**Background**

Farms, builders' merchants and site contractors use telehandlers to move pallets, crates and long loads. Each change of load width means climbing down and shoving heavy forks along by hand. We need a pallet fork attachment whose two forks are spread and closed sideways from the cab, using the machine's own hydraulics.

**Goals**

- Carry 2,500 kg at 500 mm from the shanks, with nothing permanently bent at 1.5 times that, at any spacing.
- Set the clear gap between the forks from 200 mm or less to 1,000 mm or more, both forks moving evenly.
- Spread fully within 8 s at 12 l/min.
- Push each fork outward with at least 15 kN and inward with 9 kN at 14 MPa, to free it from frozen mud.
- Keep the spacing when the lever is released and either fork is pushed in or out.
- Stand by itself on level ground.

**Constraints**

- Boom coupler: two hook seats for an 80 mm round member; 710 mm over two 15 mm side plates; a 35 mm locking pin 105 mm forward of and 330 mm below the hook centre; a foot that presses 110 mm forward and 505 mm below.
- Supply: 14 to 25 MPa, 10 to 15 l/min, two flat-face couplers, ISO 16028 size 10. Proof pressure is 1.5 times the highest supply.
- European pallets: openings 227.5 x 100 mm beside a 145 mm block. Blades must not show beyond a 1,200 mm pallet.
- Mass at most 400 kg; steelwork at most 1,750 mm wide.
- Outdoor use in mud, rain and frost, with pressure washing.
- 300 a year, at a works cost of about €3,000.
- We are a lifting-attachment maker with cutting, forming, machining, heat treatment, welding, painting and hydraulic assembly. Our suppliers cover castings, forgings, plastics, plating, bearings, chain, fasteners and fluid power.

**Design reasoning**

**What 2,500 kg does to the frame**

Each fork carries 12.3 kN, 500 mm in front of its shank. About the shank's centreline that is 6.4 kNm. A 120 x 45 mm section has a modulus of 120 x 45² / 6 = 40,500 mm³, so the shank sees about 158 MPa, and 237 MPa at 1.5 times the load. Inside the heel's bend that rises to about 340 MPa, against a yield of about 650 in quenched and tempered 42CrMo4 this thick. The section also enters a 227.5 x 100 mm pallet opening easily. The blade is 1,200 mm long, the most the pallet allows, and tapers underneath over the last 620 mm to a 10 mm tip.

The fork wants to tip forward off the frame. I hold it at two levels 460 mm apart, so the couple there is 12.3 kN x 592 / 460 = 15.8 kN, pulling forward at the top and pressing back at the bottom.

At the coupler, load and own weight make about 20 kNm about the hook centre. With the coupler's foot 505 mm lower, it pushes on the frame with about 40 kN. So I want a solid bar there, not a thin rail wall.

**An open frame, not a plate**

A 20 mm back plate, 1,550 x 540 mm, would weigh 131 kg and still need slides on it. In place of the end bars, cross bar and top beam, about 56 kg together, it would take the attachment from 347 to about 420 kg, over the limit. I use two slotted rails joined by end bars. A 55 x 40 mm cross bar behind the lower rail meets the coupler's foot, and a 70 x 30 mm beam backs the upper rail. Two 25 mm uprights hook round both bars and carry the hitch tube, 80 mm across with a 10 mm wall.

The uprights stand 740 mm apart. A 10 mm boss round each locking eye, on the upright's inner face, leaves 5 mm beside each coupler plate. The attachment's weight lies close to the heels when parked, so the uprights run down to feet 20 mm off the ground, which catch it if it rolls back.

**Two cylinders that have to cross**

One cylinder with a chain between the forks would tie them together positively. But the chain and its wheels would run in mud, and wear would put the forks off centre. Two cylinders it is.

Placed in line, each anchored outside its own fork, they need too much width. Even with the least stroke, 400 mm, a retracted cylinder is about 575 mm long and starts at an open fork 560 mm from the middle, which gives a frame over 2.2 m wide. So each cylinder is anchored in the opposite end bar and reaches across, one 150 mm above mid-height and one 150 mm below. The frame is then 1,550 mm wide with 500 mm of stroke. The gap runs from 140 to 1,140 mm, and the sliders, with the keepers that close their ends, are still 31 mm inside the rails when fully open.

A 40 mm bore pushes 17.6 kN at 14 MPa; 32 mm would give only 11.3. A 50 mm bore would need 9.8 s at this stroke, where 40 mm needs 1.26 litres, or 6.3 s. The 25 mm rod leaves 10.7 kN of pull; a 28 mm rod would just miss 9 kN. Taken as a bare 25 mm bar over the whole 1,274 mm of the extended cylinder, it buckles at about 24 kN, above the push.

A welded frame is never quite true, and it bends. Each cylinder end is therefore bolted on a sleeve 1 mm longer than the steel it passes through and 3 mm smaller than its hole. The end can shift and tilt, so the frame puts little side load on the rod. The price is a low torque: 100 Nm at the anchor and 80 Nm at the rod, no more, or the sleeves crush.

**Sliding in mud**

Each fork has two steel sliders with T-heads, 200 mm long, running in the rails' slots on 5.5 mm acetal pads. The pads' legs give about 3,570 mm² against the lip, so the couple presses them at 4.4 MPa on average. Acetal profile is cheap, does not rust and is easily renewed. Grease enters through the keepers at the sliders' ends and comes out on all three faces of the pads. The neck has 2 mm above and below it in the rail's mouth, so pads worn to 4.5 mm still keep steel off steel.

**Oil that must divide and then stay put**

One block behind the top beam holds bought cartridges: a flow divider-combiner, two pilot-operated checks and a two-way relief valve set to 14 MPa. A 1.2 mm throttle at each base port limits the flow through the divider. The block sits inboard of the coupler's side plate. Four DN6 hoses go to the cylinders and two DN10 hoses to the machine, in a spiral guard.

**Making 300 a year**

The cost aim settles much of this. The frame is S355 from stock flat bar, plate and tube, sawn or laser cut, then MAG welded. End bars, uprights, forks and cylinders are the same pieces on both sides; the carrier behind each shank has screw holes at both cylinder levels for that reason. The forks are bent hot from bar, which needs no upsetting dies but asks for a full 28 mm inside radius. Barrels are honed tube and rods chromed ground bar, with tapped ends. Both rail slots are finished in one set-up after welding, and the locking eyes are drilled in line.

The sliders are welded to forks already hardened, so that quenching cannot move them. That is against ordinary welding advice for this steel. I allow it only with a 250 °C preheat, stress relief at 540 °C and a crack test, and the weld's hardness and fatigue strength have to be proved on samples before release. The lower slider's foot ends 2 mm above the heel's bend, so it gets no weld along its bottom edge.

**Putting it together**

Cylinders go into the painted frame first. Forks, with pads and keepers on, slide in from the rail ends. The rod lugs cannot pass the end bars, so they are screwed to the carriers afterwards, and the rods are bolted to them. Block, hoses, couplers and guard follow, then greasing, cycling, a leak check and a proof load.

**Check against the brief**

- Load: to be tested. The shank's sum is above. For the frame I estimate about 240 MPa at 1.5 times the load, under the 335 at which S355 this thick yields. The pads are the doubt: with the forks fully open I estimate 28 MPa at their ends at the rated load, so about 42 at 1.5 times. Before release their supplier has to confirm that acetal bears this without a lasting dent; failing that, the pads need a stronger plastic.
- Gap: met, 140 to 1,140 mm against 200 to 1,000. Even movement rests on the divider and is to be tested.
- Spread time: 6.3 s by volume. The throttles take roughly 8 MPa at that flow, so it is to be tested with cold oil.
- Force: met at the rods, at standstill, 17.6 kN out and 10.7 kN in, against 15 and 9. Less reaches a blade stuck near its tip, because the twisted sliders rub; how much has to be worked out.
- Holding: missed in one direction. A fork pushed inward is locked by its check valve. One pulled outward pressurises the closing line and opens both checks; then only the divider and friction resist. Before release, the closing line needs a pilot-operated check of its own, with the other two checks' pilots moved to the machine's side of it. Whether all three shut when the machine's valve traps pressure in the lines is to be tested.
- Standing: met on level ground. The weight is so near the heels that it may rest tipped back about 5.5 degrees, on the feet.
- Coupler: met on the given sizes, with 36 mm eyes for the 35 mm pin.
- Supply: met for connections, with size 10 couplers rated at 35 MPa. For pressure it is met only while both couplers are latched, 25 MPa against the supply hoses' 33; otherwise it waits for the relief valves below. At 15 l/min the throttles alone take about 12.6 MPa, so some oil may pass over the relief valve; their bore has to be worked out again with the divider's range.
- Proof pressure: the barrel sees 191 MPa at 37.5 MPa, where its bore is 41 mm, away from the oil hole. With the fork fully out, the piston then puts 47 kN on the gland's circlip, whose rating, in a groove in S355, is to be confirmed with its supplier. The hole's edge and the complete circuit are to be tested, with the relief valves asked for below blanked off.
- Pallets: met. The blades are 1,200 mm long, 120 wide and 45 thick, and straddle the 145 mm block at gaps of 145 to 360 mm.
- Mass: met as drawn, 347 kg of 400, which leaves 53 for the missing valves, tank and oil. Width: met, 1,550 mm of 1,750.
- Weather: paint, plating and grease serve it; to be tested.
- Cost: not costed, so the €3,000 isn't shown; it needs quotes and shop times. Stock sections, common pieces, bent forks and acetal pads serve it.

Three weak spots have a line in the handbook: latch both couplers before moving the forks, park in the shade, and release the lever when a tip stalls. The first two need a change as well. If the return coupler is not latched, a 25 MPa supply can raise the rod side to 25 + 14 = 39 MPa. Forks parked fully open in the sun can reach about the same in their base ends. Leaving them short of the stop won't help once the closing line has its check, which shuts oil into the rod ends as well. As either could burst a part, before release both base ends and the rod ends need relief valves, set between the 25 MPa supply and the 33 MPa the supply hoses are rated for, that spill into a vented tank the driver can empty. The couplers are rated at 35 MPa, because 25 MPa ones would lie below that setting. The model still lacks the closing line's check, the moved pilots, the relief valves and their tank: the block's new ways, the valves' places and the tank's place and size have to be worked out. And a fork tip that stalls while spreading can load the pads' ends to an estimated 30 to 58 MPa, which may mark them, so the supplier's answer on the pads must cover that too.

design.py (build123d, millimetres) builds the pieces and their assembly, and ends with product, the parts list, where each made piece names the folder of its shop programs. Its other words: bodies: what moves as one, the first standing still; joins: how the copies of a body hold; joints: a tree, each at 0 in the pose drawn; stops: copies that meet at the end of a range; order: each copy with the way it comes from, and how far; show: about six seconds of the product at work; stands: false if it is held, hung or bolted down; mounted: what a wall, door or bench holds; part_of: the larger machine; carries: the load of its use; yearly: how many are made in a year; spec: the ratings, loads, sizes and flows of such a product. Part 1 of 2:

FILE: design.py
"""Hydraulic fork positioner for a telehandler, 2500 kg at 500 mm.

x = 0 is the back of the fork shanks, y = 0 the middle of the frame, z = 0 the underside of the blades.
Number 1 is the near fork with the upper cylinder, number 2 the far fork with the lower one.
"""
import math

from build123d import *


# Threads: major diameter, pitch, tap drill
M5, M6, M8, M8_FINE = (5, 0.8, 4.2), (6, 1, 5), (8, 1.25, 6.8), (8, 1, 7)
M10, M12, M16, M20 = (10, 1.5, 8.5), (12, 1.75, 10.2), (16, 2, 14), (20, 2.5, 17.5)
G14, G38 = (13.16, 1.337, 11.8), (16.66, 1.337, 15.25)  # G1/4 and G3/8 to ISO 228
UNF34, UNF78 = (19.05, 1.588, 17.5), (22.23, 1.814, 20.5)  # 3/4-16 UNF and 7/8-14 UNF
RUN_OUT = 2.5  # pitches drilled beyond a blind thread

# Forks
FORK_W, FORK_T, FORK_H, BLADE = 120, 45, 645, 1200
FORK_EDGE_R = 4
HOOK_FILLET = 8  # leg of the weld round each slider's foot
WELD_ROOM = HOOK_FILLET + 2
HEEL_R = 28  # inside radius, a little fuller than on an upset heel
TAPER, TIP_T = 620, 10
NOSE, NOSE_W, NOSE_R, SHOULDER_R = 65, 60, 20, 100
TIP_X = -FORK_T - BLADE
FORK_CLOSED, STROKE = 130, 500  # middle of a fork from the middle of the frame, and its travel
FORK_AT = (340, 475)

# Rails
RAIL_L, RAIL_D, RAIL_H, RAIL_R = 1550, 55, 80, 3
RAIL_X, MID_Z, RAIL_PITCH = 20, 345, 460
RAIL_Z = (MID_Z - RAIL_PITCH / 2, MID_Z + RAIL_PITCH / 2)
RAIL_BACK, RAIL_TOP = RAIL_X + RAIL_D, RAIL_Z[1] + RAIL_H / 2
LIP, MOUTH, LIP_CHAMFER, SLOT_D, SLOT_H = 14, 22, 2, 27, 54

# End bars and cross bars
BAR_W, BAR_L = 65, RAIL_PITCH - RAIL_H
BAR_Y = RAIL_L / 2 - BAR_W
CYL_X, CYL_DZ = 45, 150  # cylinder axes, above and below the middle
RECESS_W, RECESS_DEEP = 46, 18
RELIEF_L, RELIEF_D, RELIEF_DEEP, RELIEF_R = 80, 20, 30, 12
CROSS_L, CROSS_D, CROSS_H = 1200, 55, 40
CROSS_TOP = RAIL_Z[0] + RAIL_H / 2
BEAM_D, BEAM_H, BEAM_TOP = 30, 70, 600  # backs the top rail, and the uprights hook round it
BEAM_L, BEAM_MITRE = 940, 60  # its ends run out behind the ears
BEAM_BACK, BEAM_BOTTOM = RAIL_BACK + BEAM_D, BEAM_TOP - BEAM_H

# Hitch for a boom coupler with two hook seats and a 35 mm locking pin
HITCH_W, UPRIGHT_T = 740, 25
TUBE_AT, TUBE_D, TUBE_WALL, TUBE_OUT, TUBE_PLAY = (240, 640), 80, 10, 8, 1  # the tube is welded as it lies in its cut holes
ARM_R, ARM_FRONT_ANGLE, ARM_BACK_ANGLE = 56, 52, 40
UPRIGHT_FRONT, UPRIGHT_BACK, FOOT_BACK = 87, 192, 152
UPRIGHT_TOP, KNEE_Z, ANKLE_Z, UPRIGHT_R = RAIL_TOP - RAIL_R, 325, 235, 60
FOOT_Z, FOOT_R, NOTCH_PLAY = 20, 15, 1  # the uprights end in feet, which stop it rolling back over the heels when parked
LOCK_AT, LOCK_D = (135, 310), 36  # both eyes are drilled in line after welding
BOSS_T, BOSS_UP, BOSS_DOWN, BOSS_BACK, BOSS_R = 10, 32, 48, 32, 30
EAR_Y, EAR_W, EAR_TOP_W, EAR_H, EAR_T, EAR_R = 452, 105, 85, 95, 12, 24
PLATE_AT, PLATE_W, PLATE_H, PLATE_T, PLATE_R = (147, 403), 56, 122, 1, 3
RIVET_PITCH, RIVET_D, RIVET_L, RIVET_HOLE = 112, 3, 6, 3.2

# Sliders, measured from the fork's back and the middle of the rail
CARRIER_T, CARRIER_W = 15, 100  # bright flat bar, h11 and unpainted where the lug straddles it
SLIDER_L, FOOT_UP, FOOT_DOWN = 200, 15, 40
NECK_H, ROOT_R, TEE_SEAT = 18, 2, 6  # the T-head stands TEE_SEAT off the slot's walls
TEE_FRONT, TEE_BACK = RAIL_X + LIP + TEE_SEAT, RAIL_X + LIP + SLOT_D - TEE_SEAT
TEE_H = SLOT_H - 2 * TEE_SEAT
PAD_PLAY, PAD_LEG, PAD_END_PLAY = 0.5, 9, 0.8  # room for the sliders' jig-welded pitch, and for the pads to grow when warm
CARRIER_L = RAIL_PITCH - FOOT_UP - FOOT_DOWN - 2 * WELD_ROOM
CARRIER_Z = RAIL_Z[0] + FOOT_UP + WELD_ROOM
CROWN_H, CROWN_TAP = FORK_H - RAIL_Z[1] - FOOT_UP - WELD_ROOM, 16
PLUG_D, PLUG_H, PLUG_STEM = 28, 5, 10

# Pad keepers, measured from the slider's end
KEEPER_T, KEEPER_LEG, KEEPER_LEG_T, KEEPER_EDGE_R = 14, (SLIDER_L - FORK_W) / 2 - WELD_ROOM, 12, 4
KEEPER_NECK, KEEPER_GAP, KEEPER_LIP_GAP, KEEPER_R = 16, 2, 4, 6.5
KEEPER_SCREW_Y, KEEPER_SCREW_Z, KEEPER_HOLE, KEEPER_SCREW_L = 15, -20, 13.5, 25

# Grease goes from each nipple through keeper and T-head, and out of all three faces of the pads
NIPPLE_TAP, GREASE_IN, GREASE_D, BRANCH_D = 8, 40, 5, 4
GREASE_X, GREASE_Y, BRANCH_Z = (TEE_FRONT + TEE_BACK) / 2, SLIDER_L / 2 - GREASE_IN, (TEE_H - PAD_LEG) / 2

# Rod lugs; two lips straddle the carrier and take the cylinder's thrust
LUG_D, LUG_H, LUG_LIP, LUG_CHANNEL = 50, 60, 5, CARRIER_W + 0.2
LUG_SCREWS = [(y, z) for y in (-20, 20) for z in (-21, 21)]
LUG_SCREW_HOLE, LUG_SCREW_L = 11, 60

# Both ends of a cylinder float: each bolt is tightened on a sleeve that is longer and thinner than its hole
# Tighten the anchor bolts to 100 Nm and the rod bolts to 80 Nm, no more, with medium thread-locker
FLOAT, END_PLAY = 1.5, 1
ANCHOR_SLEEVE, ROD_SLEEVE = (21, 25, BAR_W - RECESS_DEEP + END_PLAY), (17, 22, FORK_W + END_PLAY)  # bore, outside, length
ANCHOR_HOLE, LUG_HOLE = ANCHOR_SLEEVE[1] + 2 * FLOAT, ROD_SLEEVE[1] + 2 * FLOAT
ANCHOR_WASHER, ROD_WASHER, ANCHOR_BOLT_L, ROD_BOLT_L = (21, 37, 3), (17, 40, 6), 70, 160
PEG_D, PEG_L, PEG_WALL, PEG_R = 5, 16, 1, 20  # a spring pin in the base keeps the barrel from turning
PEG_HOLE, PEG_DEEP = PEG_D + 2 * FLOAT, PEG_L / 2 + 2

# Cylinders 40/25 x 500, measured along the axis from the back of the base
BORE, BARREL_D, ROD_D = 40, 50, 25
BASE_L, SPIGOT_L, SPIGOT_D, STOP_D, STOP_L, BASE_TAP, WELD_PREP = 60, 6, 39.9, 20, 2, 25, 4
PISTON_Z = BASE_L + SPIGOT_L + STOP_L
GUIDE_GAP = 0.25  # steel clears steel by this beside the guide bands
PISTON_L, PISTON_D, GLAND_BORE = 40, BORE - 2 * GUIDE_GAP, ROD_D + 2 * GUIDE_GAP
REGISTER_D, REGISTER_L, PILOT_D, PILOT_L = 17, 10, 16.98, 7  # the piston's pilot centres it in the rod
STUD_L, STUD_RELIEF_D, RELIEF_W = 30, 13, 3.15
BACKUP_T = 1.5  # a split ring behind each U-cup's heel bridges the gap between the steel faces
CUP_D, CUP_H, CUP_GROOVE, CUP_LAND = 30, 7, 8 + BACKUP_T, 3
CUP_Z = PISTON_L / 2 - CUP_LAND - CUP_GROOVE  # from the piston's middle to each seal's groove
LIP_SPREAD = 0.12  # each lip of a seal is pressed in by this share of the groove's depth
BAND_T, BAND_W, BAND_GROOVE, BAND_PLAY = 1.5, 9.7, 10, 0.1
GLAND_Z = PISTON_Z + PISTON_L + STROKE

# The gland and the barrel's mouth, measured from the gland's inner end
GLAND_L, SLEEVE_D, SLEEVE_L, GLAND_PLAY, COLLAR_PLAY = 60, 34, 25, 0.1, 0.3
SEAT_D, SEAT_Z, LEAD_ANGLE = 41, 5, 30  # the port opens into the seat, where the piston's seals pass it almost unsqueezed
MOUTH_D, MOUTH_Z, MOUTH_END = 42, 54, 67  # the O-ring passes the mouth and its groove unsqueezed
RING_GROOVE_D, RING_GROOVE, RING_T, RING_B, RING_LUG, RING_HOLE, RING_GAP = 44.5, 2.15, 2, 4.1, 5.9, 2.5, 7.1  # DIN 472, heavy type, for a 42 bore
ORING_Z, ORING_D, ORING_CORD, ORING_GROOVE_D, ORING_GROOVE = 36, 36, 2.5, 37, 3.15  # O-ring of 90 Shore A, squeezed 20%
GUIDE_Z, SEAL_Z, SEAL_D, SEAL_H, SEAL_GROOVE = 31, 42.5, 33, 5, 6 + BACKUP_T
WIPER_Z, WIPER_H, WIPER_LIP_H, WIPER_MOUTH = 53, 4, 7, 31
BARREL_L = GLAND_Z + MOUTH_END - BASE_L

# Rods and ports
PIN_HOLE, PIN_DEEP, PISTON_PINS = 5, 5, 18  # holes for a pin spanner
ROD_L = BAR_Y + FORK_CLOSED - FORK_W / 2 - ROD_WASHER[2] - PISTON_Z - PISTON_L
ROD_TAP, ROD_FLATS, ROD_FLAT_L, ROD_FLAT_FROM = 34, 22, 16, 45
ROD_BEVEL, BEVEL_ANGLE = 3, 20  # lead-in for the gland's seals, at the piston's end
PORT_Z = (42, GLAND_Z + (SEAT_Z + SLEEVE_L) / 2)  # on the solid base, and over the gland's sleeve
OIL_D, OIL_R, SPOT_D, SPOT_DEEP = 6, 14, 14, 1
PORT_D, PORT_H, PORT_CONE, PORT_TAP = 22, 22, 4, 14.5
PORT_TOP = BARREL_D / 2 - SPOT_DEEP + PORT_H
EDGE = 1  # chamfer on turned edges

# Cartridge cavities C10-4, C10-2 and C08-3: thread, the tap's depth, steps as (diameter, depth), depths of the side ports
# The tap's lead goes past the cavities' full thread, which is 15.9 deep in size 10 and 12.7 in size 8
DIVIDER = (UNF78, 18.6, [(UNF78[2], 22.2), (19.05, 38.5), (17.46, 54), (15.88, 63.5)], (18.3, 34.1, 50))  # outlet, inlet, outlet
RELIEF = (UNF78, 18.6, [(UNF78[2], 23.8), (15.88, 33.3)], (19,))  # between its side and its nose, either way
CHECK = (UNF34, 15.1, [(UNF34[2], 18.5), (15.88, 33), (14.29, 43.3)], (14.7, 29))  # cylinder, inlet; the pilot acts on its nose
CARTRIDGE_HEX, LAND_FROM, LAND_L = 9, 2.2, 5
CARTRIDGE_STUDS = {UNF34: 11.1, UNF78: 12.7}  # the valves' threaded ends, to ISO 11926-3
RING_SEATS, RING_SEAT_DEEP, RING_SEAT_ANGLE = {UNF34: 20.65, UNF78: 24}, 2.5, 15  # O-ring seat at each mouth, to ISO 11926-1
STEP_LEAD, STEP_ANGLE = 0.8, 20  # lead-in for the cartridge's seals at each step

# Distributor block, from its corner; it hangs on the beam, inboard of the coupler's side plate
BLOCK_D, BLOCK_L, BLOCK_H, REBATE_D, REBATE_Z = 60, 85, 135, 15, 85
BLOCK_AT = Vector(BEAM_BACK - REBATE_D, 233, BEAM_BOTTOM - REBATE_Z)
LOAD_X, OPEN_X = CHECK[3]
RELIEF_X, CLOSE_X, PILOT_X = 35, 44, 47
CHECK_Z, RETURN_Z, DIVIDER_Z, RELIEF_Z = 30, 60, 62, 90
FAR_CHECK_Y, OPEN_Y, NEAR_CHECK_Y = [BLOCK_L - depth for depth in DIVIDER[3]]
CLOSE_Y = RELIEF[3][0]
GALLERY_D, NOSE_WAY_D, BUNG_WAY_D, BUNG_L, BUNG_TAP = 8, 12, 6.25, 8, 10
BLOCK_SCREWS, BLOCK_HOLE, BLOCK_TAP, BLOCK_SCREW_L = [(35, 110), (73, 110)], 9, 18, 60  # y, z

# Hoses and fittings with 60 degree cones to BS 5200: thread, across flats, bore, hose outside, ferrule, elbow height, hose bore
DN6, DN10 = (G14, 19, 5, 13, 18, 16, 6.4), (G38, 22, 8, 17, 21, 58, 9.5)
STUD, SHOULDER, NUT_L, NUT_THREAD, FERRULE_L, HOSE_IN = 12, 9, 16, 9, 32, 22
ELBOW_OUT, THROTTLE_D = 13, 1.2  # a throttle in each base port keeps the flow within the divider's range
END_L = NUT_L + FERRULE_L
HOSE_R, SUPPLY_R = 85, 110  # on the centre line; EN 857 2SC allows 75 and 90 inside the bend
FEED_HEADING = Vector(-1, -1, 0).normalized()
GUARD_D, GUARD_T, GUARD_PITCH, GUARD_GAP = 40, 1.5, 22, 1.5
GUARD_X, GUARD_FROM, FLARE, FLARE_L = 47, 40, 9, 95  # it starts so far before its first corner, spread by the hoses
TWIN = GUARD_D - 2 * GUARD_T - DN10[3]  # between the two hoses in the guard

# Rubber-lined P-clips: bundle, width, band, liner, hole, axis to screw, axis to end, straight rubber, its angle
HOSE_CLIP, GUARD_CLIP = (DN6[3], 12, 0.8, 1.5, 5.3, 14, 20, 6.2, 290), (GUARD_D, 15, 0.8, 1.8, 6.4, 36, 43.5, 12.3, 310)
CLIP_BEND, CLIP_RIM, CLIP_GAP, CLIP_TAP, CLIP_SCREW_L = 1.5, 1.2, 0.2, 11, 12
CLIP_WASHER, GUARD_WASHER, GUARD_SPACER, GUARD_SCREW_L = (5.3, 10, 1), (6.4, 12, 1.6), (6.4, 12, RAIL_TOP - BEAM_TOP), 25
HOSE_LIFT, GUARD_LIFT = [clip[0] / 2 + clip[2] + clip[3] for clip in (HOSE_CLIP, GUARD_CLIP)]  # the bundle's axis over its seat
CLIP_Y, UNDER_X, BEHIND_Z, PAST_UPRIGHT_Z, GUARD_CLIP_Y = -10, 97, (539, 572), 225, 118  # where the hoses are clipped
GUARD_Z = RAIL_TOP + GUARD_LIFT
GUARD_WAY = [(GUARD_X, 10, GUARD_Z), (42, -250, 672), (16, -380, 672), (-30, -535, 672), (-72, -665, 670)]
TAIL_WAY, TAIL_UP = [(-92, -765, 650), (-98, -850, 590)], Vector(0.6, 0, 0.8)
COUPLER_AT, COUPLER_HEADING = Vector(-60, -988, 522), Vector(0.25, -0.95, -0.19).normalized()
COUPLER_GAP, COUPLER_STAGGER, TIE_W, TIE_T = 32, 70, 4.8, 1.3

DOWN, UP = (Align.CENTER, Align.CENTER, Align.MAX), (Align.CENTER, Align.CENTER, Align.MIN)
FROM_FRONT = (Align.MIN, Align.CENTER, Align.CENTER)


def drilled(d, depth):
    """A blind hole with the drill's point, down from the current locations."""
    Cylinder(d / 2, depth, align=DOWN, mode=Mode.SUBTRACT)
    with Locations((0, 0, -depth)):
        Cone(0, d / 2, 0.3 * d, align=DOWN, mode=Mode.SUBTRACT)


def tapped(thread, depth):
    """A blind tapped hole, down from the current locations."""
    d, pitch, core = thread
    Cylinder(d / 2, depth, align=DOWN, mode=Mode.SUBTRACT)
    drilled(core, depth + RUN_OUT * pitch)


def face_at(origin, normal):
    return Plane(origin=origin, z_dir=normal).location


def aimed(origin, outward, heading):
    return Plane(origin, x_dir=heading, z_dir=outward).location


def turned(outline):
    """A round piece from its half section, given as (radius, z)."""
    with BuildPart() as part:
        with BuildSketch(Plane.XZ):
            Polygon(*outline, align=None)
        revolve(axis=Axis.Z)
    return part.part


def ring(inside, outside, z, length, mode=Mode.ADD):
    """A ring or a groove about the z axis."""
    add(turned([(inside / 2, z), (outside / 2, z), (outside / 2, z + length), (inside / 2, z + length)]), mode=mode)


def hexagon(flats, z, height):
    with BuildPart() as part:
        with BuildSketch(Plane.XY.offset(z)):
            RegularPolygon(flats / 2, 6, major_radius=False)
        extrude(amount=height)
    return part.part


def corners(sketch, *points):
    return [sketch.vertices().sort_by_distance((*p, 0))[0] for p in points]


# ---------------------------------------------------------------- frame

def make_rail():
    """The slots are finished in the welded frame, both in one set-up."""
    with BuildPart() as rail:
        with BuildSketch(Plane.XZ) as section:
            RectangleRounded(RAIL_D, RAIL_H, RAIL_R, align=(Align.MIN, Align.CENTER))
            Rectangle(LIP, MOUTH, align=(Align.MIN, Align.CENTER), mode=Mode.SUBTRACT)
            with Locations((LIP + SLOT_D / 2, 0)):
                Rectangle(SLOT_D, SLOT_H, mode=Mode.SUBTRACT)
            chamfer(corners(section, (0, MOUTH / 2), (0, -MOUTH / 2)), LIP_CHAMFER)
        extrude(amount=RAIL_L / 2, both=True)
    return rail.part


PEG_AT = (CYL_X - RAIL_X, 0, PEG_R - CYL_DZ)


def make_end_bar():
    axis_x = CYL_X - RAIL_X
    with BuildPart() as bar:
        Box(RAIL_D, BAR_W, BAR_L, align=(Align.MIN, Align.MAX, Align.CENTER))
        outside = Plane.XZ.offset(BAR_W)
        with BuildSketch(outside):  # recess for the anchor bolt, open to the front
            with Locations((0, -CYL_DZ)):
                SlotCenterToCenter(2 * axis_x, RECESS_W)
        extrude(amount=-RECESS_DEEP, mode=Mode.SUBTRACT)
        with BuildSketch(outside):  # relieved corner at the other end
            with Locations((0, BAR_L / 2)):
                RectangleRounded(2 * RELIEF_D, 2 * RELIEF_L, RELIEF_R)
        extrude(amount=-RELIEF_DEEP, mode=Mode.SUBTRACT)
        with Locations(outside.location * Pos(axis_x, -CYL_DZ)):
            Hole(ANCHOR_HOLE / 2)
        with Locations(face_at(PEG_AT, (0, 1, 0))):
            drilled(PEG_HOLE, PEG_DEEP)
    return bar.part


def make_cross_bar():
    with BuildPart() as bar:
        Box(CROSS_D, CROSS_L, CROSS_H, align=(Align.MIN, Align.CENTER, Align.MAX))
    return bar.part


# The clips of the three long hoses, two behind the beam and one under it, and one on the near upright's front edge
CLIPS = [*[aimed((BEAM_BACK, CLIP_Y, z), (1, 0, 0), (0, 0, 1)) for z in BEHIND_Z], aimed((UNDER_X, CLIP_Y, BEAM_BOTTOM), (0, 0, -1), (-1, 0, 0)),
         aimed((UPRIGHT_FRONT, -(HITCH_W + UPRIGHT_T) / 2, PAST_UPRIGHT_Z), (-1, 0, 0), (0, 0, 1))]
GUARD_CLIP_AT, GUARD_POST = Pos(GUARD_X, GUARD_CLIP_Y, RAIL_TOP), Pos(GUARD_X + GUARD_CLIP[5], GUARD_CLIP_Y, BEAM_TOP)
BEAM_HOLES = [*[(clip * Pos(HOSE_CLIP[5], 0, 0), M5, CLIP_TAP) for clip in CLIPS[:3]], (GUARD_POST, M6, CLIP_TAP),
              *[(face_at(BLOCK_AT + (REBATE_D, y, z), (1, 0, 0)), M8, BLOCK_TAP) for y, z in BLOCK_SCREWS]]


def make_top_beam():
    """Drawn where it lies in the frame."""
    run = BEAM_H / 2 * math.tan(math.radians(BEAM_MITRE))
    with BuildPart() as beam:
        with BuildSketch(Plane.YZ.offset(RAIL_BACK)), Locations((0, BEAM_TOP - BEAM_H / 2)):
            Trapezoid(BEAM_L + 2 * run, BEAM_H, 90 - BEAM_MITRE)
        extrude(amount=BEAM_D)
        for place, thread, depth in BEAM_HOLES:
            with Locations(place):
                tapped(thread, depth)
    return beam.part


def upright_outline(eye=LOCK_D):
    """The flat of an upright, in the product's x and z."""
    front, back = math.radians(ARM_FRONT_ANGLE), math.radians(ARM_BACK_ANGLE)
    brow = Vector(TUBE_AT) + Vector(-math.sin(front), math.cos(front)) * ARM_R
    chin = Vector(TUBE_AT) + Vector(math.sin(back), -math.cos(back)) * ARM_R
    nape = (brow.X - (brow.Y - UPRIGHT_TOP) / math.tan(front), UPRIGHT_TOP)
    throat = (UPRIGHT_BACK, chin.Y - (chin.X - UPRIGHT_BACK) * math.tan(back))
    knee, ankle = (UPRIGHT_BACK, KNEE_Z), (FOOT_BACK, ANKLE_Z)
    notch_x, notch_z = RAIL_BACK + CROSS_D, CROSS_TOP - CROSS_H - NOTCH_PLAY
    over, under = BEAM_TOP + NOTCH_PLAY, BEAM_BOTTOM - NOTCH_PLAY
    foot = [(UPRIGHT_FRONT, FOOT_Z), (FOOT_BACK, FOOT_Z)]
    with BuildSketch() as flat:
        with BuildLine():
            Polyline(brow, nape, (RAIL_BACK, UPRIGHT_TOP), (RAIL_BACK, over), (BEAM_BACK, over), (BEAM_BACK, under), (UPRIGHT_FRONT, under),
                     (UPRIGHT_FRONT, CROSS_TOP), (notch_x, CROSS_TOP), (notch_x, notch_z), (UPRIGHT_FRONT, notch_z),
                     *foot, ankle, knee, throat, chin)
            ThreePointArc(chin, Vector(TUBE_AT) + (ARM_R, 0), brow)
        make_face()
        fillet(corners(flat, throat, knee, ankle, nape), UPRIGHT_R)
        fillet(corners(flat, *foot), FOOT_R)
        with Locations(TUBE_AT):
            Circle((TUBE_D + TUBE_PLAY) / 2, mode=Mode.SUBTRACT)
        with Locations(LOCK_AT):
            Circle(eye / 2, mode=Mode.SUBTRACT)
    return flat.sketch

# Holes for the data plate and for a hose clip, in both uprights so that they are alike
RIVETS = [(PLATE_AT[0], PLATE_AT[1] + side * RIVET_PITCH / 2, UPRIGHT_T) for side in (-1, 1)]
UPRIGHT_HOLE = (UPRIGHT_FRONT, PAST_UPRIGHT_Z + HOSE_CLIP[5], UPRIGHT_T / 2)


def make_upright():
    with BuildPart() as upright:
        extrude(upright_outline(), amount=UPRIGHT_T, dir=(0, 0, 1))
        with Locations(*RIVETS):
            drilled(RIVET_D, RIVET_L + 1)
        with Locations(face_at(UPRIGHT_HOLE, (-1, 0, 0))):
            tapped(M5, CLIP_TAP)
    return upright.part

def make_lock_boss(eye=LOCK_D):
    front = UPRIGHT_FRONT - LOCK_AT[0]
    with BuildPart() as boss:
        with BuildSketch() as flat:
            Polygon((front, -BOSS_DOWN), (BOSS_BACK, -BOSS_DOWN), (BOSS_BACK, BOSS_UP), (front, BOSS_UP), align=None)
            fillet(flat.vertices().group_by(Axis.Y)[0], BOSS_R)
            fillet(flat.vertices().group_by(Axis.Y)[-1], BOSS_T)
            Circle(eye / 2, mode=Mode.SUBTRACT)
        extrude(amount=BOSS_T)
    return boss.part


TUBE_L = HITCH_W + 2 * (UPRIGHT_T + TUBE_OUT)


def make_hitch_tube():
    with BuildPart() as tube:
        Cylinder(TUBE_D / 2, TUBE_L)
        Hole(TUBE_D / 2 - TUBE_WALL)
    return tube.part


def make_ear():
    with BuildPart() as ear:
        with BuildSketch() as flat:
            Polygon((-EAR_W / 2, 0), (EAR_W / 2, 0), (EAR_TOP_W / 2, EAR_H), (-EAR_TOP_W / 2, EAR_H), align=None)
            fillet(flat.vertices().group_by(Axis.Y)[-1], EAR_R)
        extrude(amount=EAR_T)
    return ear.part


def make_data_plate():
    with BuildPart() as plate:
        with BuildSketch():
            RectangleRounded(PLATE_W, PLATE_H, PLATE_R)
            with GridLocations(0, RIVET_PITCH, 1, 2):
                Circle(RIVET_HOLE / 2, mode=Mode.SUBTRACT)
        extrude(amount=PLATE_T)
    return plate.part


# ---------------------------------------------------------------- forks

def fork_plan():
    """The fork from above, with its nose."""
    half = FORK_W / 2
    tip, shoulder = [(TIP_X, -NOSE_W / 2), (TIP_X, NOSE_W / 2)], [(TIP_X + NOSE, half), (TIP_X + NOSE, -half)]
    with BuildSketch() as plan:
        Polygon((0, -half), (0, half), shoulder[0], tip[1], tip[0], shoulder[1], align=None)
        fillet(corners(plan, *tip), NOSE_R)
        fillet(corners(plan, *shoulder), SHOULDER_R)
    return plan.sketch


def make_fork():
    with BuildPart() as fork:
        with BuildSketch(Plane.XZ) as side:
            Polygon((TIP_X, 0), (0, 0), (0, FORK_H), (-FORK_T, FORK_H), (-FORK_T, FORK_T), (TIP_X, FORK_T), align=None)
            fillet(corners(side, (-FORK_T, FORK_T)), HEEL_R)
            fillet(corners(side, (0, 0)), HEEL_R + FORK_T)
        extrude(amount=FORK_W / 2, both=True)
        extrude(fork_plan(), amount=FORK_H, dir=(0, 0, 1), mode=Mode.INTERSECT)
        long_edges = [e for e in fork.edges() if e.center().Z < FORK_H - 1
                      and (abs(e.center().Y) > FORK_W / 2 - 0.01 or e.center().X < TIP_X + 2 * NOSE)
                      and not (abs(e.length - FORK_T) < 0.01 and abs(e.center().Z - FORK_T / 2) < 0.01)]
        fillet(long_edges, FORK_EDGE_R)
        with BuildSketch(Plane.XZ):  # taper under the front half of the blade
            Polygon((TIP_X, 0), (TIP_X + TAPER, 0), (TIP_X, FORK_T - TIP_T), align=None)
        extrude(amount=FORK_W, both=True, mode=Mode.SUBTRACT)
    return fork.part


# Holes for the lug at both heights, so that one fork serves either side
CARRIER_HOLES = [(y, MID_Z + level - CARRIER_Z + z) for level in (-CYL_DZ, CYL_DZ) for y, z in LUG_SCREWS]


def make_carrier():
    with BuildPart() as carrier:
        Box(CARRIER_T, CARRIER_W, CARRIER_L, align=(Align.MIN, Align.CENTER, Align.MIN))
        with Locations(Plane.YZ), Locations(*CARRIER_HOLES):
            Hole(M10[0] / 2)
    return carrier.part


def make_crown():
    with BuildPart() as crown:
        Box(CARRIER_T, CARRIER_W, CROWN_H, align=(Align.MIN, Align.CENTER, Align.MAX))
        with Locations((CARRIER_T / 2, 0, 0)):
            tapped(M8, CROWN_TAP)  # for a lifting eye
    return crown.part


SLIDER_HOLES = [(side * (SLIDER_L / 2 - KEEPER_SCREW_Y), KEEPER_SCREW_Z) for side in (-1, 1)]
# Grease ways as (place, outward, diameter, depth): in from each end, up and down, and across at the height of the pads' legs
SLIDER_WAYS = [way for side in (-1, 1) for way in (
    ((GREASE_X, side * SLIDER_L / 2, 0), (0, side, 0), GREASE_D, GREASE_IN + BRANCH_D),
    ((GREASE_X, side * GREASE_Y, TEE_H / 2), (0, 0, 1), GREASE_D, TEE_H + 1),
    *[((TEE_BACK, side * GREASE_Y, z), (1, 0, 0), BRANCH_D, TEE_BACK - TEE_FRONT + 1) for z in (-BRANCH_Z, BRANCH_Z)])]


def drill_ways(ways):
    for at, outward, d, depth in ways:
        with Locations(face_at(at, outward)):
            drilled(d, depth)


def tee_outline(front, neck, tee_front, tee_back, tee):
    """Foot, neck and T-head in x and z, anticlockwise, and the four inside corners among them."""
    roots = [(CARRIER_T, -neck / 2), (tee_front, -neck / 2), (tee_front, neck / 2), (CARRIER_T, neck / 2)]
    head = [(tee_front, -tee / 2), (tee_back, -tee / 2), (tee_back, tee / 2), (tee_front, tee / 2)]
    return [(front, -FOOT_DOWN), (CARRIER_T, -FOOT_DOWN), *roots[:2], *head, *roots[2:], (CARRIER_T, FOOT_UP), (front, FOOT_UP)], roots


def make_slider():
    outline, roots = tee_outline(0, NECK_H, TEE_FRONT, TEE_BACK, TEE_H)
    with BuildPart() as slider:
        with BuildSketch(Plane.XZ) as section:
            Polygon(*outline, align=None)
            fillet(corners(section, *roots), ROOT_R)
        extrude(amount=SLIDER_L / 2, both=True)
        with Locations(Plane.YZ.offset(CARRIER_T)), Locations(*SLIDER_HOLES):
            Cylinder(M12[0] / 2, CARRIER_T, align=DOWN, mode=Mode.SUBTRACT)
        drill_ways(SLIDER_WAYS)
    return slider.part


PAD_L, PAD_T = SLIDER_L - 2 * PAD_END_PLAY, TEE_SEAT - PAD_PLAY
PAD_OUTLINE = [(TEE_FRONT - PAD_T, -PAD_LEG), (TEE_FRONT, -PAD_LEG), (TEE_FRONT, 0), (TEE_BACK, 0), (TEE_BACK, -PAD_LEG),
               (TEE_BACK + PAD_T, -PAD_LEG), (TEE_BACK + PAD_T, PAD_T), (TEE_FRONT - PAD_T, PAD_T)]
PAD_WAYS = [way for z in (-GREASE_Y, GREASE_Y) for way in (((GREASE_X, PAD_T, z), (0, 1, 0), GREASE_D, PAD_T + 1),
                                                           ((TEE_BACK + PAD_T, -PAD_LEG / 2, z), (1, 0, 0), BRANCH_D, SLOT_D))]


def make_wear_pad():
    with BuildPart() as pad:
        with BuildSketch():
            Polygon(*PAD_OUTLINE, align=None)
        extrude(amount=PAD_L / 2, both=True)
        drill_ways(PAD_WAYS)
    return pad.part


KEEPER_OUTLINE, KEEPER_ROOTS = tee_outline(-KEEPER_LEG_T, KEEPER_NECK, RAIL_X + LIP + KEEPER_LIP_GAP,
                                           RAIL_X + LIP + SLOT_D - KEEPER_GAP, SLOT_H - 2 * KEEPER_GAP)


def keeper_outline():
    with BuildSketch() as flat:
        Polygon(*KEEPER_OUTLINE, align=None)
        fillet(corners(flat, *KEEPER_ROOTS), KEEPER_R)
        fillet(flat.vertices().group_by(Axis.X)[0], KEEPER_EDGE_R)
    return flat.sketch


def make_keeper(side):
    """Closes the end of a slider and keeps its pads on. side is -1 for the slider's near end, 1 for the far one."""
    with BuildPart() as keeper:
        with BuildSketch(Plane.XZ):
            add(keeper_outline())
        extrude(amount=KEEPER_T, dir=(0, side, 0))
        with BuildSketch(Plane.XZ):  # the leg that is screwed to the slider's foot
            add(keeper_outline())
            split(bisect_by=Plane.YZ, keep=Keep.BOTTOM)
        extrude(amount=KEEPER_LEG, dir=(0, -side, 0))
        with Locations(face_at((-KEEPER_LEG_T, -side * KEEPER_SCREW_Y, KEEPER_SCREW_Z), (-1, 0, 0))):
            Hole(KEEPER_HOLE / 2)
        with Locations(face_at((-KEEPER_LEG_T, side * KEEPER_T / 2, 0), (-1, 0, 0))):  # grease way into the slider
            tapped(M8_FINE, NIPPLE_TAP)
            drilled(M8_FINE[2], KEEPER_LEG_T + GREASE_X + BRANCH_D)
        with Locations(face_at((GREASE_X, 0, 0), (0, -side, 0))):
            drilled(GREASE_D, KEEPER_T / 2)
    return keeper.part


def make_near_keeper():
    return make_keeper(-1)


def make_far_keeper():
    return make_keeper(1)


def make_rod_lug():
    """Screwed on once the fork is in the rails, since it can't pass the end bars."""
    with BuildPart() as lug:
        with Locations((-LUG_LIP, 0, 0)):
            Box(LUG_LIP + LUG_D, FORK_W, LUG_H, align=FROM_FRONT)
            Box(LUG_LIP, LUG_CHANNEL, LUG_H, align=FROM_FRONT, mode=Mode.SUBTRACT)
        with Locations(face_at((CYL_X - CARRIER_T, 0, 0), (0, 1, 0))):
            Hole(LUG_HOLE / 2)
        with Locations(Plane.YZ), Locations(*LUG_SCREWS):
            Hole(LUG_SCREW_HOLE / 2)
    return lug.part


# ---------------------------------------------------------------- cylinders

def lead_in(small, large, z):
    """A cone that widens to the large diameter at z, as (radius, z)."""
    return [(small / 2, z - (large - small) / 2 / math.tan(math.radians(LEAD_ANGLE))), (large / 2, z)]


# The barrel's mouth is bored after base and boss are welded on
MOUTH_CONES = [lead_in(BORE, SEAT_D, SEAT_Z), lead_in(SEAT_D, MOUTH_D, MOUTH_Z), lead_in(MOUTH_D, MOUTH_D + EDGE, MOUTH_END)]
GLAND_IN = GLAND_Z - BASE_L  # from the barrel's welded end


def boss_seat(z, depth):
    """The spot face for a port boss, and its oil hole."""
    with Locations(face_at((BARREL_D / 2, 0, z), (1, 0, 0))):
        Cylinder(SPOT_D / 2, SPOT_DEEP, align=DOWN, mode=Mode.SUBTRACT)
        drilled(OIL_D, depth)


def make_barrel():
    with BuildPart() as barrel:
        add(turned([(BORE / 2, 0), *[(r, GLAND_IN + z) for cone in MOUTH_CONES for r, z in cone], (BARREL_D / 2, BARREL_L), (BARREL_D / 2, 0)]))
        ring(BORE, RING_GROOVE_D, GLAND_IN + GLAND_L, RING_GROOVE, Mode.SUBTRACT)
        boss_seat(PORT_Z[1] - BASE_L, OIL_D)
    return barrel.part


# Turned outlines as (radius, z), from the end that is turned first
BASE_OUTLINE = [(STOP_D / 2 - EDGE, PISTON_Z), (STOP_D / 2, PISTON_Z - EDGE), (STOP_D / 2, BASE_L + SPIGOT_L),
                (SPIGOT_D / 2 - EDGE, BASE_L + SPIGOT_L), (SPIGOT_D / 2, BASE_L + SPIGOT_L - EDGE), (SPIGOT_D / 2, BASE_L),
                (BARREL_D / 2 - WELD_PREP, BASE_L), (BARREL_D / 2, BASE_L - WELD_PREP)]
PORT_OUTLINE = [(SPOT_D / 2 - 0.1, 0), (SPOT_D / 2 - 0.1, SPOT_DEEP), (PORT_D / 2, SPOT_DEEP + PORT_CONE)]
PISTON_OUTLINE = [(M16[0] / 2 - 1.5, PISTON_L + STUD_L), (M16[0] / 2, PISTON_L + STUD_L - 1.5), (M16[0] / 2, PISTON_L + PILOT_L),
                  (PILOT_D / 2, PISTON_L + PILOT_L - 0.5), (PILOT_D / 2, PISTON_L),
                  (PISTON_D / 2 - EDGE, PISTON_L), (PISTON_D / 2, PISTON_L - EDGE), (PISTON_D / 2, 0)]
GLAND_D, COLLAR_D = SEAT_D - GLAND_PLAY, MOUTH_D - GLAND_PLAY
GLAND_OUTLINE = [(SLEEVE_D / 2 - EDGE, 0), (SLEEVE_D / 2, EDGE), (SLEEVE_D / 2, SLEEVE_L), *lead_in(GLAND_D - EDGE, GLAND_D, SLEEVE_L + EDGE),
                 *lead_in(GLAND_D, COLLAR_D, MOUTH_Z + COLLAR_PLAY), (COLLAR_D / 2, GLAND_L)]
# Grooves as (diameter at the bottom, z, width)
PISTON_GROOVES = [(STUD_RELIEF_D, PISTON_L + PILOT_L, RELIEF_W), (CUP_D, PISTON_L - CUP_LAND - CUP_GROOVE, CUP_GROOVE),
                  (BORE - 2 * BAND_T, (PISTON_L - BAND_GROOVE) / 2, BAND_GROOVE), (CUP_D, CUP_LAND, CUP_GROOVE)]
GLAND_GROOVES = [(ORING_GROOVE_D, ORING_Z - ORING_GROOVE / 2, ORING_GROOVE)]
GLAND_RECESSES = [(ROD_D + 2 * BAND_T, GUIDE_Z, BAND_GROOVE), (SEAL_D, SEAL_Z, SEAL_GROOVE), (SEAL_D, WIPER_Z, WIPER_H),
                  (WIPER_MOUTH, WIPER_Z + WIPER_H, WIPER_H)]
BASE_OIL = BARREL_D / 2 - OIL_R + 1  # depth of the port's hole
# The oil way from that hole into the barrel, beside the stop, and the hole for the peg
BASE_WAYS = [((OIL_R, 0, BASE_L + SPIGOT_L), (0, 0, 1), OIL_D, BASE_L + SPIGOT_L - PORT_Z[0] + 1), ((PEG_R, 0, 0), (0, 0, -1), PEG_D, PEG_DEEP)]


def make_base():
    with BuildPart() as base:
        add(turned([(0, PISTON_Z), *BASE_OUTLINE, (BARREL_D / 2, EDGE), (BARREL_D / 2 - EDGE, 0), (0, 0)]))
        with Locations(Rot(180, 0, 0)):
            tapped(M20, BASE_TAP)
        boss_seat(PORT_Z[0], BASE_OIL)
        drill_ways(BASE_WAYS)
    return base.part


def make_port_boss():
    with BuildPart() as boss:
        add(turned([(OIL_D / 2, 0), *PORT_OUTLINE, (PORT_D / 2, PORT_H), (OIL_D / 2, PORT_H)]))
        with Locations((0, 0, PORT_H)):
            tapped(G14, PORT_TAP)
    return boss.part


def make_gland():
    """Its square outer edge bears on the circlip; its collar keeps it from sliding in."""
    with BuildPart() as gland:
        add(turned([(GLAND_BORE / 2, 0), *GLAND_OUTLINE, (GLAND_BORE / 2, GLAND_L)]))
        for d, z, width in GLAND_GROOVES:
            ring(d, MOUTH_D, z, width, Mode.SUBTRACT)
        for d, z, width in GLAND_RECESSES:
            ring(ROD_D, d, z, width, Mode.SUBTRACT)
    return gland.part


def make_piston():
    with BuildPart() as piston:
        add(turned([(0, PISTON_L + STUD_L), *PISTON_OUTLINE[:-1], (PISTON_D / 2, EDGE), (PISTON_D / 2 - EDGE, 0), (0, 0)]))
        for d, z, width in PISTON_GROOVES:
            ring(d, BORE, z, width, Mode.SUBTRACT)
        with Locations(Rot(180, 0, 0)), PolarLocations(PISTON_PINS / 2, 2):
            drilled(PIN_HOLE, PIN_DEEP)
    return piston.part


def make_rod():
    with BuildPart() as rod:
        add(turned([(0, 0), (ROD_D / 2 - ROD_BEVEL * math.tan(math.radians(BEVEL_ANGLE)), 0), (ROD_D / 2, ROD_BEVEL), (ROD_D / 2, ROD_L), (0, ROD_L)]))
        with Locations(Rot(180, 0, 0), Pos(0, 0, ROD_L)):
            tapped(M16, ROD_TAP)
        Cylinder(REGISTER_D / 2, REGISTER_L, align=UP, mode=Mode.SUBTRACT)
        with Locations((0, 0, ROD_L - ROD_FLAT_FROM)), PolarLocations(ROD_FLATS / 2, 2):  # spanner flats
            Box(ROD_D, ROD_D, ROD_FLAT_L, align=(Align.MIN, Align.CENTER, Align.MAX), mode=Mode.SUBTRACT)
    return rod.part


def make_anchor_sleeve():
    return make_ring(*ANCHOR_SLEEVE)


def make_rod_sleeve():
    return make_ring(*ROD_SLEEVE)


# Opening: feed, divider, a pilot check for each cylinder, base ports. Closing: feed, both rod ports, and the pilots of both checks.
# The relief valve lies between the two feeds. Ports as (place, outward, thread, its depth, diameter and depth of the oil way)
TOP, NEAR, BOTTOM = (0, 0, 1), (0, -1, 0), (0, 0, -1)
FEEDS = [((OPEN_X, OPEN_Y, BLOCK_H), TOP, G38, PORT_TAP, GALLERY_D, BLOCK_H - DIVIDER_Z - 2),
         ((CLOSE_X, CLOSE_Y, BLOCK_H), TOP, G38, PORT_TAP, GALLERY_D, BLOCK_H - RETURN_Z + 1)]
OUTLETS = [((LOAD_X, 0, CHECK_Z), NEAR, G14, PORT_TAP, OIL_D, NEAR_CHECK_Y), ((PILOT_X, 0, CHECK_Z), NEAR, G14, PORT_TAP, GALLERY_D, FAR_CHECK_Y),
           ((PILOT_X, 0, RETURN_Z), NEAR, G14, PORT_TAP, OIL_D, CLOSE_Y), ((LOAD_X, FAR_CHECK_Y, 0), BOTTOM, G14, PORT_TAP, OIL_D, CHECK_Z)]
BUNGS = [((x, y, 0), BOTTOM, M8_FINE, BUNG_TAP, BUNG_WAY_D, RETURN_Z) for x, y in ((OPEN_X, NEAR_CHECK_Y), (OPEN_X, FAR_CHECK_Y), (CLOSE_X, CLOSE_Y))]
# Cavities as (place, outward, cavity, depth of the way under its nose)
CAVITIES = [((OPEN_X, BLOCK_L, DIVIDER_Z), (0, 1, 0), DIVIDER, None), ((RELIEF_X, 0, RELIEF_Z), NEAR, RELIEF, OPEN_Y + 3),
            *[((0, y, CHECK_Z), (-1, 0, 0), CHECK, PILOT_X + 3) for y in (NEAR_CHECK_Y, FAR_CHECK_Y)]]


def taper(wide, narrow, depth, angle):
    """A cone that narrows downward from a depth, as (radius, z)."""
    return [(wide / 2, -depth), (narrow / 2, -depth - (wide - narrow) / 2 / math.tan(math.radians(angle)))]

def cavity_cones(cavity):
    """The O-ring seat with its run-out into the thread, then the lead-in of each land."""
    thread, _, steps, _ = cavity
    mouth = RING_SEATS[thread]
    throat = mouth - 2 * RING_SEAT_DEEP * math.tan(math.radians(RING_SEAT_ANGLE))
    return [[(mouth / 2, 0), *taper(throat, thread[2], RING_SEAT_DEEP, 45)],
            *[taper(min(above, d + 2 * STEP_LEAD), d, shoulder, STEP_ANGLE) for (above, shoulder), (d, _) in zip(steps, steps[1:])]]


def filled(cone):
    return turned([(0, cone[0][1]), *cone, (0, cone[-1][1])])

def make_block():
    with BuildPart() as block:
        Box(BLOCK_D, BLOCK_L, BLOCK_H, align=Align.MIN)
        with Locations((0, 0, REBATE_Z)):
            Box(REBATE_D, BLOCK_L, BLOCK_H, align=Align.MIN, mode=Mode.SUBTRACT)
        for at, outward, thread, tap_depth, way, depth in FEEDS + OUTLETS + BUNGS:  # G ports to ISO 1179
            with Locations(face_at(at, outward)):
                tapped(thread, tap_depth)
                drilled(way, depth)
        for at, outward, cavity, nose in CAVITIES:
            thread, tap_depth, steps, _ = cavity
            with Locations(face_at(at, outward)):
                for d, depth in [(thread[0], tap_depth), *steps, *[(NOSE_WAY_D, nose)] * bool(nose)]:
                    Cylinder(d / 2, depth, align=DOWN, mode=Mode.SUBTRACT)
                for cone in cavity_cones(cavity):
                    add(filled(cone), mode=Mode.SUBTRACT)
        with Locations(Plane.YZ), Locations(*BLOCK_SCREWS):
            Hole(BLOCK_HOLE / 2)
    return block.part


# ---------------------------------------------------------------- bought parts

def make_cap_screw(d, length, head, key):
    with BuildPart() as screw:
        Cylinder(head / 2, d, align=UP)
        chamfer(screw.edges().sort_by(Axis.Z)[-1], d / 10)
        Cylinder(d / 2, length, align=DOWN)
        add(hexagon(key, d / 2, d), mode=Mode.SUBTRACT)
    return screw.part


def make_bolt(d, length, flats, head):
    with BuildPart() as bolt:
        add(hexagon(flats, 0, head))
        Cylinder(d / 2, length, align=DOWN)
    return bolt.part


def make_peg():
    with BuildPart() as pin:
        Cylinder(PEG_D / 2, PEG_L)
        chamfer(pin.edges().filter_by(GeomType.CIRCLE), PEG_WALL / 2)
        Hole(PEG_D / 2 - PEG_WALL)
        Box(PEG_D, PEG_WALL, PEG_L, align=FROM_FRONT, mode=Mode.SUBTRACT)
    return pin.part


def make_rivet():
    with BuildPart() as rivet:
        Cylinder(0.87 * RIVET_D, 0.6 * RIVET_D, align=UP)
        fillet(rivet.edges().sort_by(Axis.Z)[-1], RIVET_D / 2)
        Cylinder(RIVET_D / 2, RIVET_L, align=DOWN)
    return rivet.part


def make_circlip():
    """Sprung into its groove; it thins toward its lugs."""
    outer = RING_GROOVE_D / 2
    reach, across = outer - RING_LUG + RING_HOLE, RING_GAP / 2 + RING_HOLE
    turn = math.asin(across / reach)
    with BuildPart() as clip:
        with BuildSketch() as flat:
            Circle(outer + RING_B)
            with Locations((0, -0.2 * RING_B)):
                Circle(outer - 0.8 * RING_B, mode=Mode.SUBTRACT)
            with Locations(Rot(0, 0, math.degrees(turn))), Locations((-RING_GAP / 4, -outer)):
                Rectangle(2 * RING_HOLE + RING_GAP / 2, 2 * RING_LUG)
            mirror(about=Plane.YZ)
            Circle(outer, mode=Mode.INTERSECT)
            Rectangle(RING_GAP, 2 * outer, align=(Align.CENTER, Align.MAX), mode=Mode.SUBTRACT)
            fillet(flat.vertices(), 0.2 * RING_B)
            with Locations(*[(side * across, -reach * math.cos(turn)) for side in (-1, 1)]):
                Circle(RING_HOLE / 2, mode=Mode.SUBTRACT)
        extrude(amount=RING_T)
    return clip.part


def make_cartridge(cavity, flats, stem=0):
    """A screw-in valve."""
    thread, _, steps, ports = cavity
    with BuildPart() as valve:
        add(hexagon(flats, 0, CARTRIDGE_HEX))
        Cylinder(thread[0] / 2, CARTRIDGE_STUDS[thread], align=DOWN)
        add(filled(cavity_cones(cavity)[0][:2]))  # the O-ring under its head, as it lies in the seat
        for (_, shoulder), (d, _) in zip(steps, steps[1:]):
            Cylinder(d / 2 - 2, shoulder + LAND_FROM + LAND_L, align=DOWN)
            with Locations((0, 0, -shoulder - LAND_FROM)):
                Cylinder(d / 2, LAND_L, align=DOWN)
        if stem:  # spring housing, and the cap over its setting screw
            Cylinder(flats / 2 - 3, stem - CARTRIDGE_HEX, align=UP)
            add(hexagon(flats / 2, stem - CARTRIDGE_HEX, CARTRIDGE_HEX))
        else:  # open from side port to side port
            with Locations((0, 0, -ports[0])):
                Cylinder(OIL_D / 2 + 0.5, ports[-1] - ports[0], align=DOWN, mode=Mode.SUBTRACT)
            with Locations(*[face_at((0, 0, -depth), (1, 0, 0)) for depth in ports]):
                Cylinder(OIL_D / 2 - 0.5, thread[0], mode=Mode.SUBTRACT)
    return valve.part


def make_bung():
    with BuildPart() as bung:
        Cylinder(M8_FINE[0] / 2, BUNG_L, align=DOWN)
        add(hexagon(4, -4, 4), mode=Mode.SUBTRACT)
    return bung.part


def make_clip_band(size):
    """The lower leg lies on z = 0, the bundle runs along y, the screw is at +x."""
    d, width, t, liner, hole, screw, end, *_ = size
    r, bend = d / 2 + liner + t / 2, CLIP_BEND + t / 2
    axis, leg = r + t / 2, 1.5 * t + CLIP_GAP
    fall = math.degrees(math.asin((axis - leg - bend) / (r + bend)))
    root = (r + bend) * math.cos(math.radians(fall))
    with BuildPart() as band:
        with BuildLine(Plane.XZ) as path:
            Line((end, t / 2), (0, t / 2))
            CenterArc((0, axis), r, -90, -270 - fall)
            CenterArc((root, leg + bend), bend, 180 - fall, 90 + fall)
            Line((root, leg), (end, leg))
        with BuildSketch(Plane(origin=(end, 0, t / 2), x_dir=(0, 1, 0), z_dir=(-1, 0, 0))):
            Rectangle(width, t)
        sweep(path=path.line)
        with Locations((screw, 0)):
            Cylinder(hole / 2, 10, mode=Mode.SUBTRACT)
        fillet(band.edges().filter_by(Axis.Z).group_by(Axis.X)[-1], 0.4 * width)
    return band.part


def make_clip_liner(size):
    d, width, t, liner, _, _, _, run, angle = size
    with BuildPart() as rubber:
        with BuildSketch(Plane.YZ) as channel:  # it grips the band's edges
            with Locations((0, (t + liner - 0.8) / 2)):
                Rectangle(width + 2 * CLIP_RIM, t + liner + 0.8)
            with Locations((0, t / 2)):
                Rectangle(width + 0.1, t + 0.1, mode=Mode.SUBTRACT)
            with Locations((0, -0.5)):
                Rectangle(width - 4, 1.2, mode=Mode.SUBTRACT)
        extrude(amount=run)
        revolve(channel.sketch, axis=Axis((0, 0, d / 2 + liner + t), (0, 1, 0)), revolution_arc=angle)
        split(bisect_by=Plane.XY)
    return rubber.part


def make_ring(inside, outside, length):
    with BuildPart() as part:
        ring(inside, outside, 0, length)
    return part.part


def make_u_cup(inside, outside, height):
    """The heel lies on z = 0. The lips open toward the pressure and are drawn free, wider than their groove."""
    r, w = inside / 2, (outside - inside) / 2
    half = [(0.4 * w, 0), (0.5 * w, 0.5 * height), ((0.5 + LIP_SPREAD) * w, 0.8 * height), (0.45 * w, height), (0.2 * w, height)]
    return turned([*[(r + w / 2 + x, z) for x, z in half], (r + w / 2, height / 2), *[(r + w / 2 - x, z) for x, z in reversed(half)]])


def make_wiper():
    """The lip is drawn free, smaller than the rod."""
    lip = (ROD_D - LIP_SPREAD * (SEAL_D - ROD_D)) / 2
    return turned([(ROD_D / 2 + 1, 0), (SEAL_D / 2, 0), (SEAL_D / 2, WIPER_H), (WIPER_MOUTH / 2 - 0.2, WIPER_H),
                   (lip + 1.2, WIPER_LIP_H), (lip, WIPER_LIP_H), (ROD_D / 2 + 1, WIPER_H - 1)])


def make_o_ring():
    with BuildPart() as part:
        Torus((ORING_D + ORING_CORD) / 2, ORING_CORD / 2)
    return part.part


def make_nipple():
    with BuildPart() as nipple:
        add(turned([(0, -5.5), (4, -5.5), (4, 0), (3, 0), (3, 3), (2.5, 4.4), (2.5, 5.8), (3.25, 6.8), (3.25, 7.9), (1.6, 10.5), (0, 10.5)]))
        add(hexagon(9, 0, 3))
    return nipple.part


def make_plug():
    with BuildPart() as plug:
        Cylinder(PLUG_D / 2, PLUG_H, align=UP)
        fillet(plug.edges().sort_by(Axis.Z)[-1], PLUG_H - 1)
        Cylinder(M8[0] / 2, PLUG_STEM, align=DOWN)
    return plug.part


def seat_cone(size):
    """Radius at the mouth and depth of the 60 degree cone."""
    mouth = size[0][0] / 2 - 1.5
    return mouth, (mouth - size[2] / 2) / math.tan(math.radians(30))


def cone_stud(size):
    """The male end that takes a swivel nut, from z = 0 up."""
    r, bore, (mouth, deep) = size[0][0] / 2, size[2] / 2, seat_cone(size)
    return turned([(bore, 0), (r, 0), (r, NUT_THREAD + 1), (mouth, NUT_THREAD + 1), (bore, NUT_THREAD + 1 - deep)])


def make_adapter(size):
    with BuildPart() as adapter:
        Cylinder(size[0][0] / 2, STUD, align=DOWN)
        add(hexagon(size[1], 0, SHOULDER - 1))
        Hole(size[2] / 2)
        with Locations((0, 0, SHOULDER - 1)):
            add(cone_stud(size))
    return adapter.part


def make_elbow(size, throat=None):
    (d, _, _), flats, bore, _, _, height, _ = size
    with BuildPart() as elbow:
        Cylinder(d / 2, STUD, align=DOWN)
        add(hexagon(flats, 0, 5))
        Cylinder(d / 2 + 1, height + d / 2 + 1, align=UP)
        fillet(elbow.edges().sort_by(Axis.Z)[-1], 1)
        with Locations(face_at((0, 0, height), (1, 0, 0))):
            Cylinder(d / 2 - 1, ELBOW_OUT - 1, align=UP)
            Cylinder(bore / 2 - 0.2, ELBOW_OUT, align=UP, mode=Mode.SUBTRACT)
            with Locations((0, 0, ELBOW_OUT - 1)):
                add(cone_stud(size))
        Cylinder(bore / 2, height + bore / 2, align=UP, mode=Mode.SUBTRACT)
        Cylinder((throat or bore) / 2, STUD, align=DOWN, mode=Mode.SUBTRACT)
    return elbow.part


def make_hose_end(size):
    """Swivel nut, sealing cone and crimped ferrule; the nut's rim lies on z = 0."""
    (d, _, _), flats, bore, hose, ferrule, *_ = size
    mouth, deep = seat_cone(size)
    with BuildPart() as end:
        add(hexagon(flats, 0, NUT_L))
        ring(bore, hose, NUT_L, 2)
        ring(bore, ferrule, NUT_L + 2, FERRULE_L - 2)
        for z in (NUT_L + 10, NUT_L + 20):
            ring(ferrule - 1, ferrule, z, 2, Mode.SUBTRACT)
        add(turned([(0, 0), (d / 2, 0), (d / 2, NUT_THREAD), (mouth, NUT_THREAD), (bore / 2, NUT_THREAD - deep), (bore / 2, END_L - HOSE_IN),
                    (hose / 2, END_L - HOSE_IN), (hose / 2, END_L), (0, END_L)]), mode=Mode.SUBTRACT)
    return end.part


def course(points, radius):
    with BuildLine() as line:
        FilletPolyline(*points, radius=radius)
    return Wire(line.edges())


def make_hose(size, start, end, way, radius):
    """A hose from one hose end's place to another's, by the corners of its way."""
    first, last = (start * Pos(0, 0, END_L - HOSE_IN)).position, (end * Pos(0, 0, END_L - HOSE_IN)).position
    with BuildPart() as hose:
        with BuildSketch(Plane(origin=first, z_dir=start.z_axis.direction)):
            Circle(size[3] / 2)
            Circle(size[6] / 2, mode=Mode.SUBTRACT)
        sweep(path=course([first, *way, last], radius))
    return hose.part


def make_guard():
    """A strip wound round both supply hoses."""
    line = course([GUARD_CORNER - FEED_HEADING * (GUARD_FROM + GUARD_PITCH), GUARD_CORNER, *GUARD_WAY], SUPPLY_R)
    width, per_turn = GUARD_PITCH - GUARD_GAP, 8
    count = int((line.length - width - GUARD_PITCH) / GUARD_PITCH * per_turn)

    def strand(radius, lead):
        points = []
        for k in range(count + 1):
            run, turn = lead + k * GUARD_PITCH / per_turn, 2 * math.pi * k / per_turn
            u, wide = (GUARD_PITCH + run) / line.length, radius + FLARE * max(1 - run / FLARE_L, 0)
            across = (line % u).cross(Vector(0, 0, 1)).normalized()
            points.append(line @ u + across * wide * math.cos(turn) + (line % u).cross(across) * radius * math.sin(turn))
        return Edge.make_spline(points, parameters=list(range(count + 1)))

    outer, inner = GUARD_D / 2, GUARD_D / 2 - GUARD_T
    strands = [strand(inner, 0), strand(outer, 0), strand(outer, width), strand(inner, width)]
    sides = [Face.make_surface_from_curves(a, b) for a, b in zip(strands, strands[1:] + strands[:1])]
    ends = [Face.make_surface_from_curves(Edge.make_line(strands[0] @ u, strands[1] @ u), Edge.make_line(strands[3] @ u, strands[2] @ u)) for u in (0, 1)]
    return Solid(Shell(sides + ends)).fix()
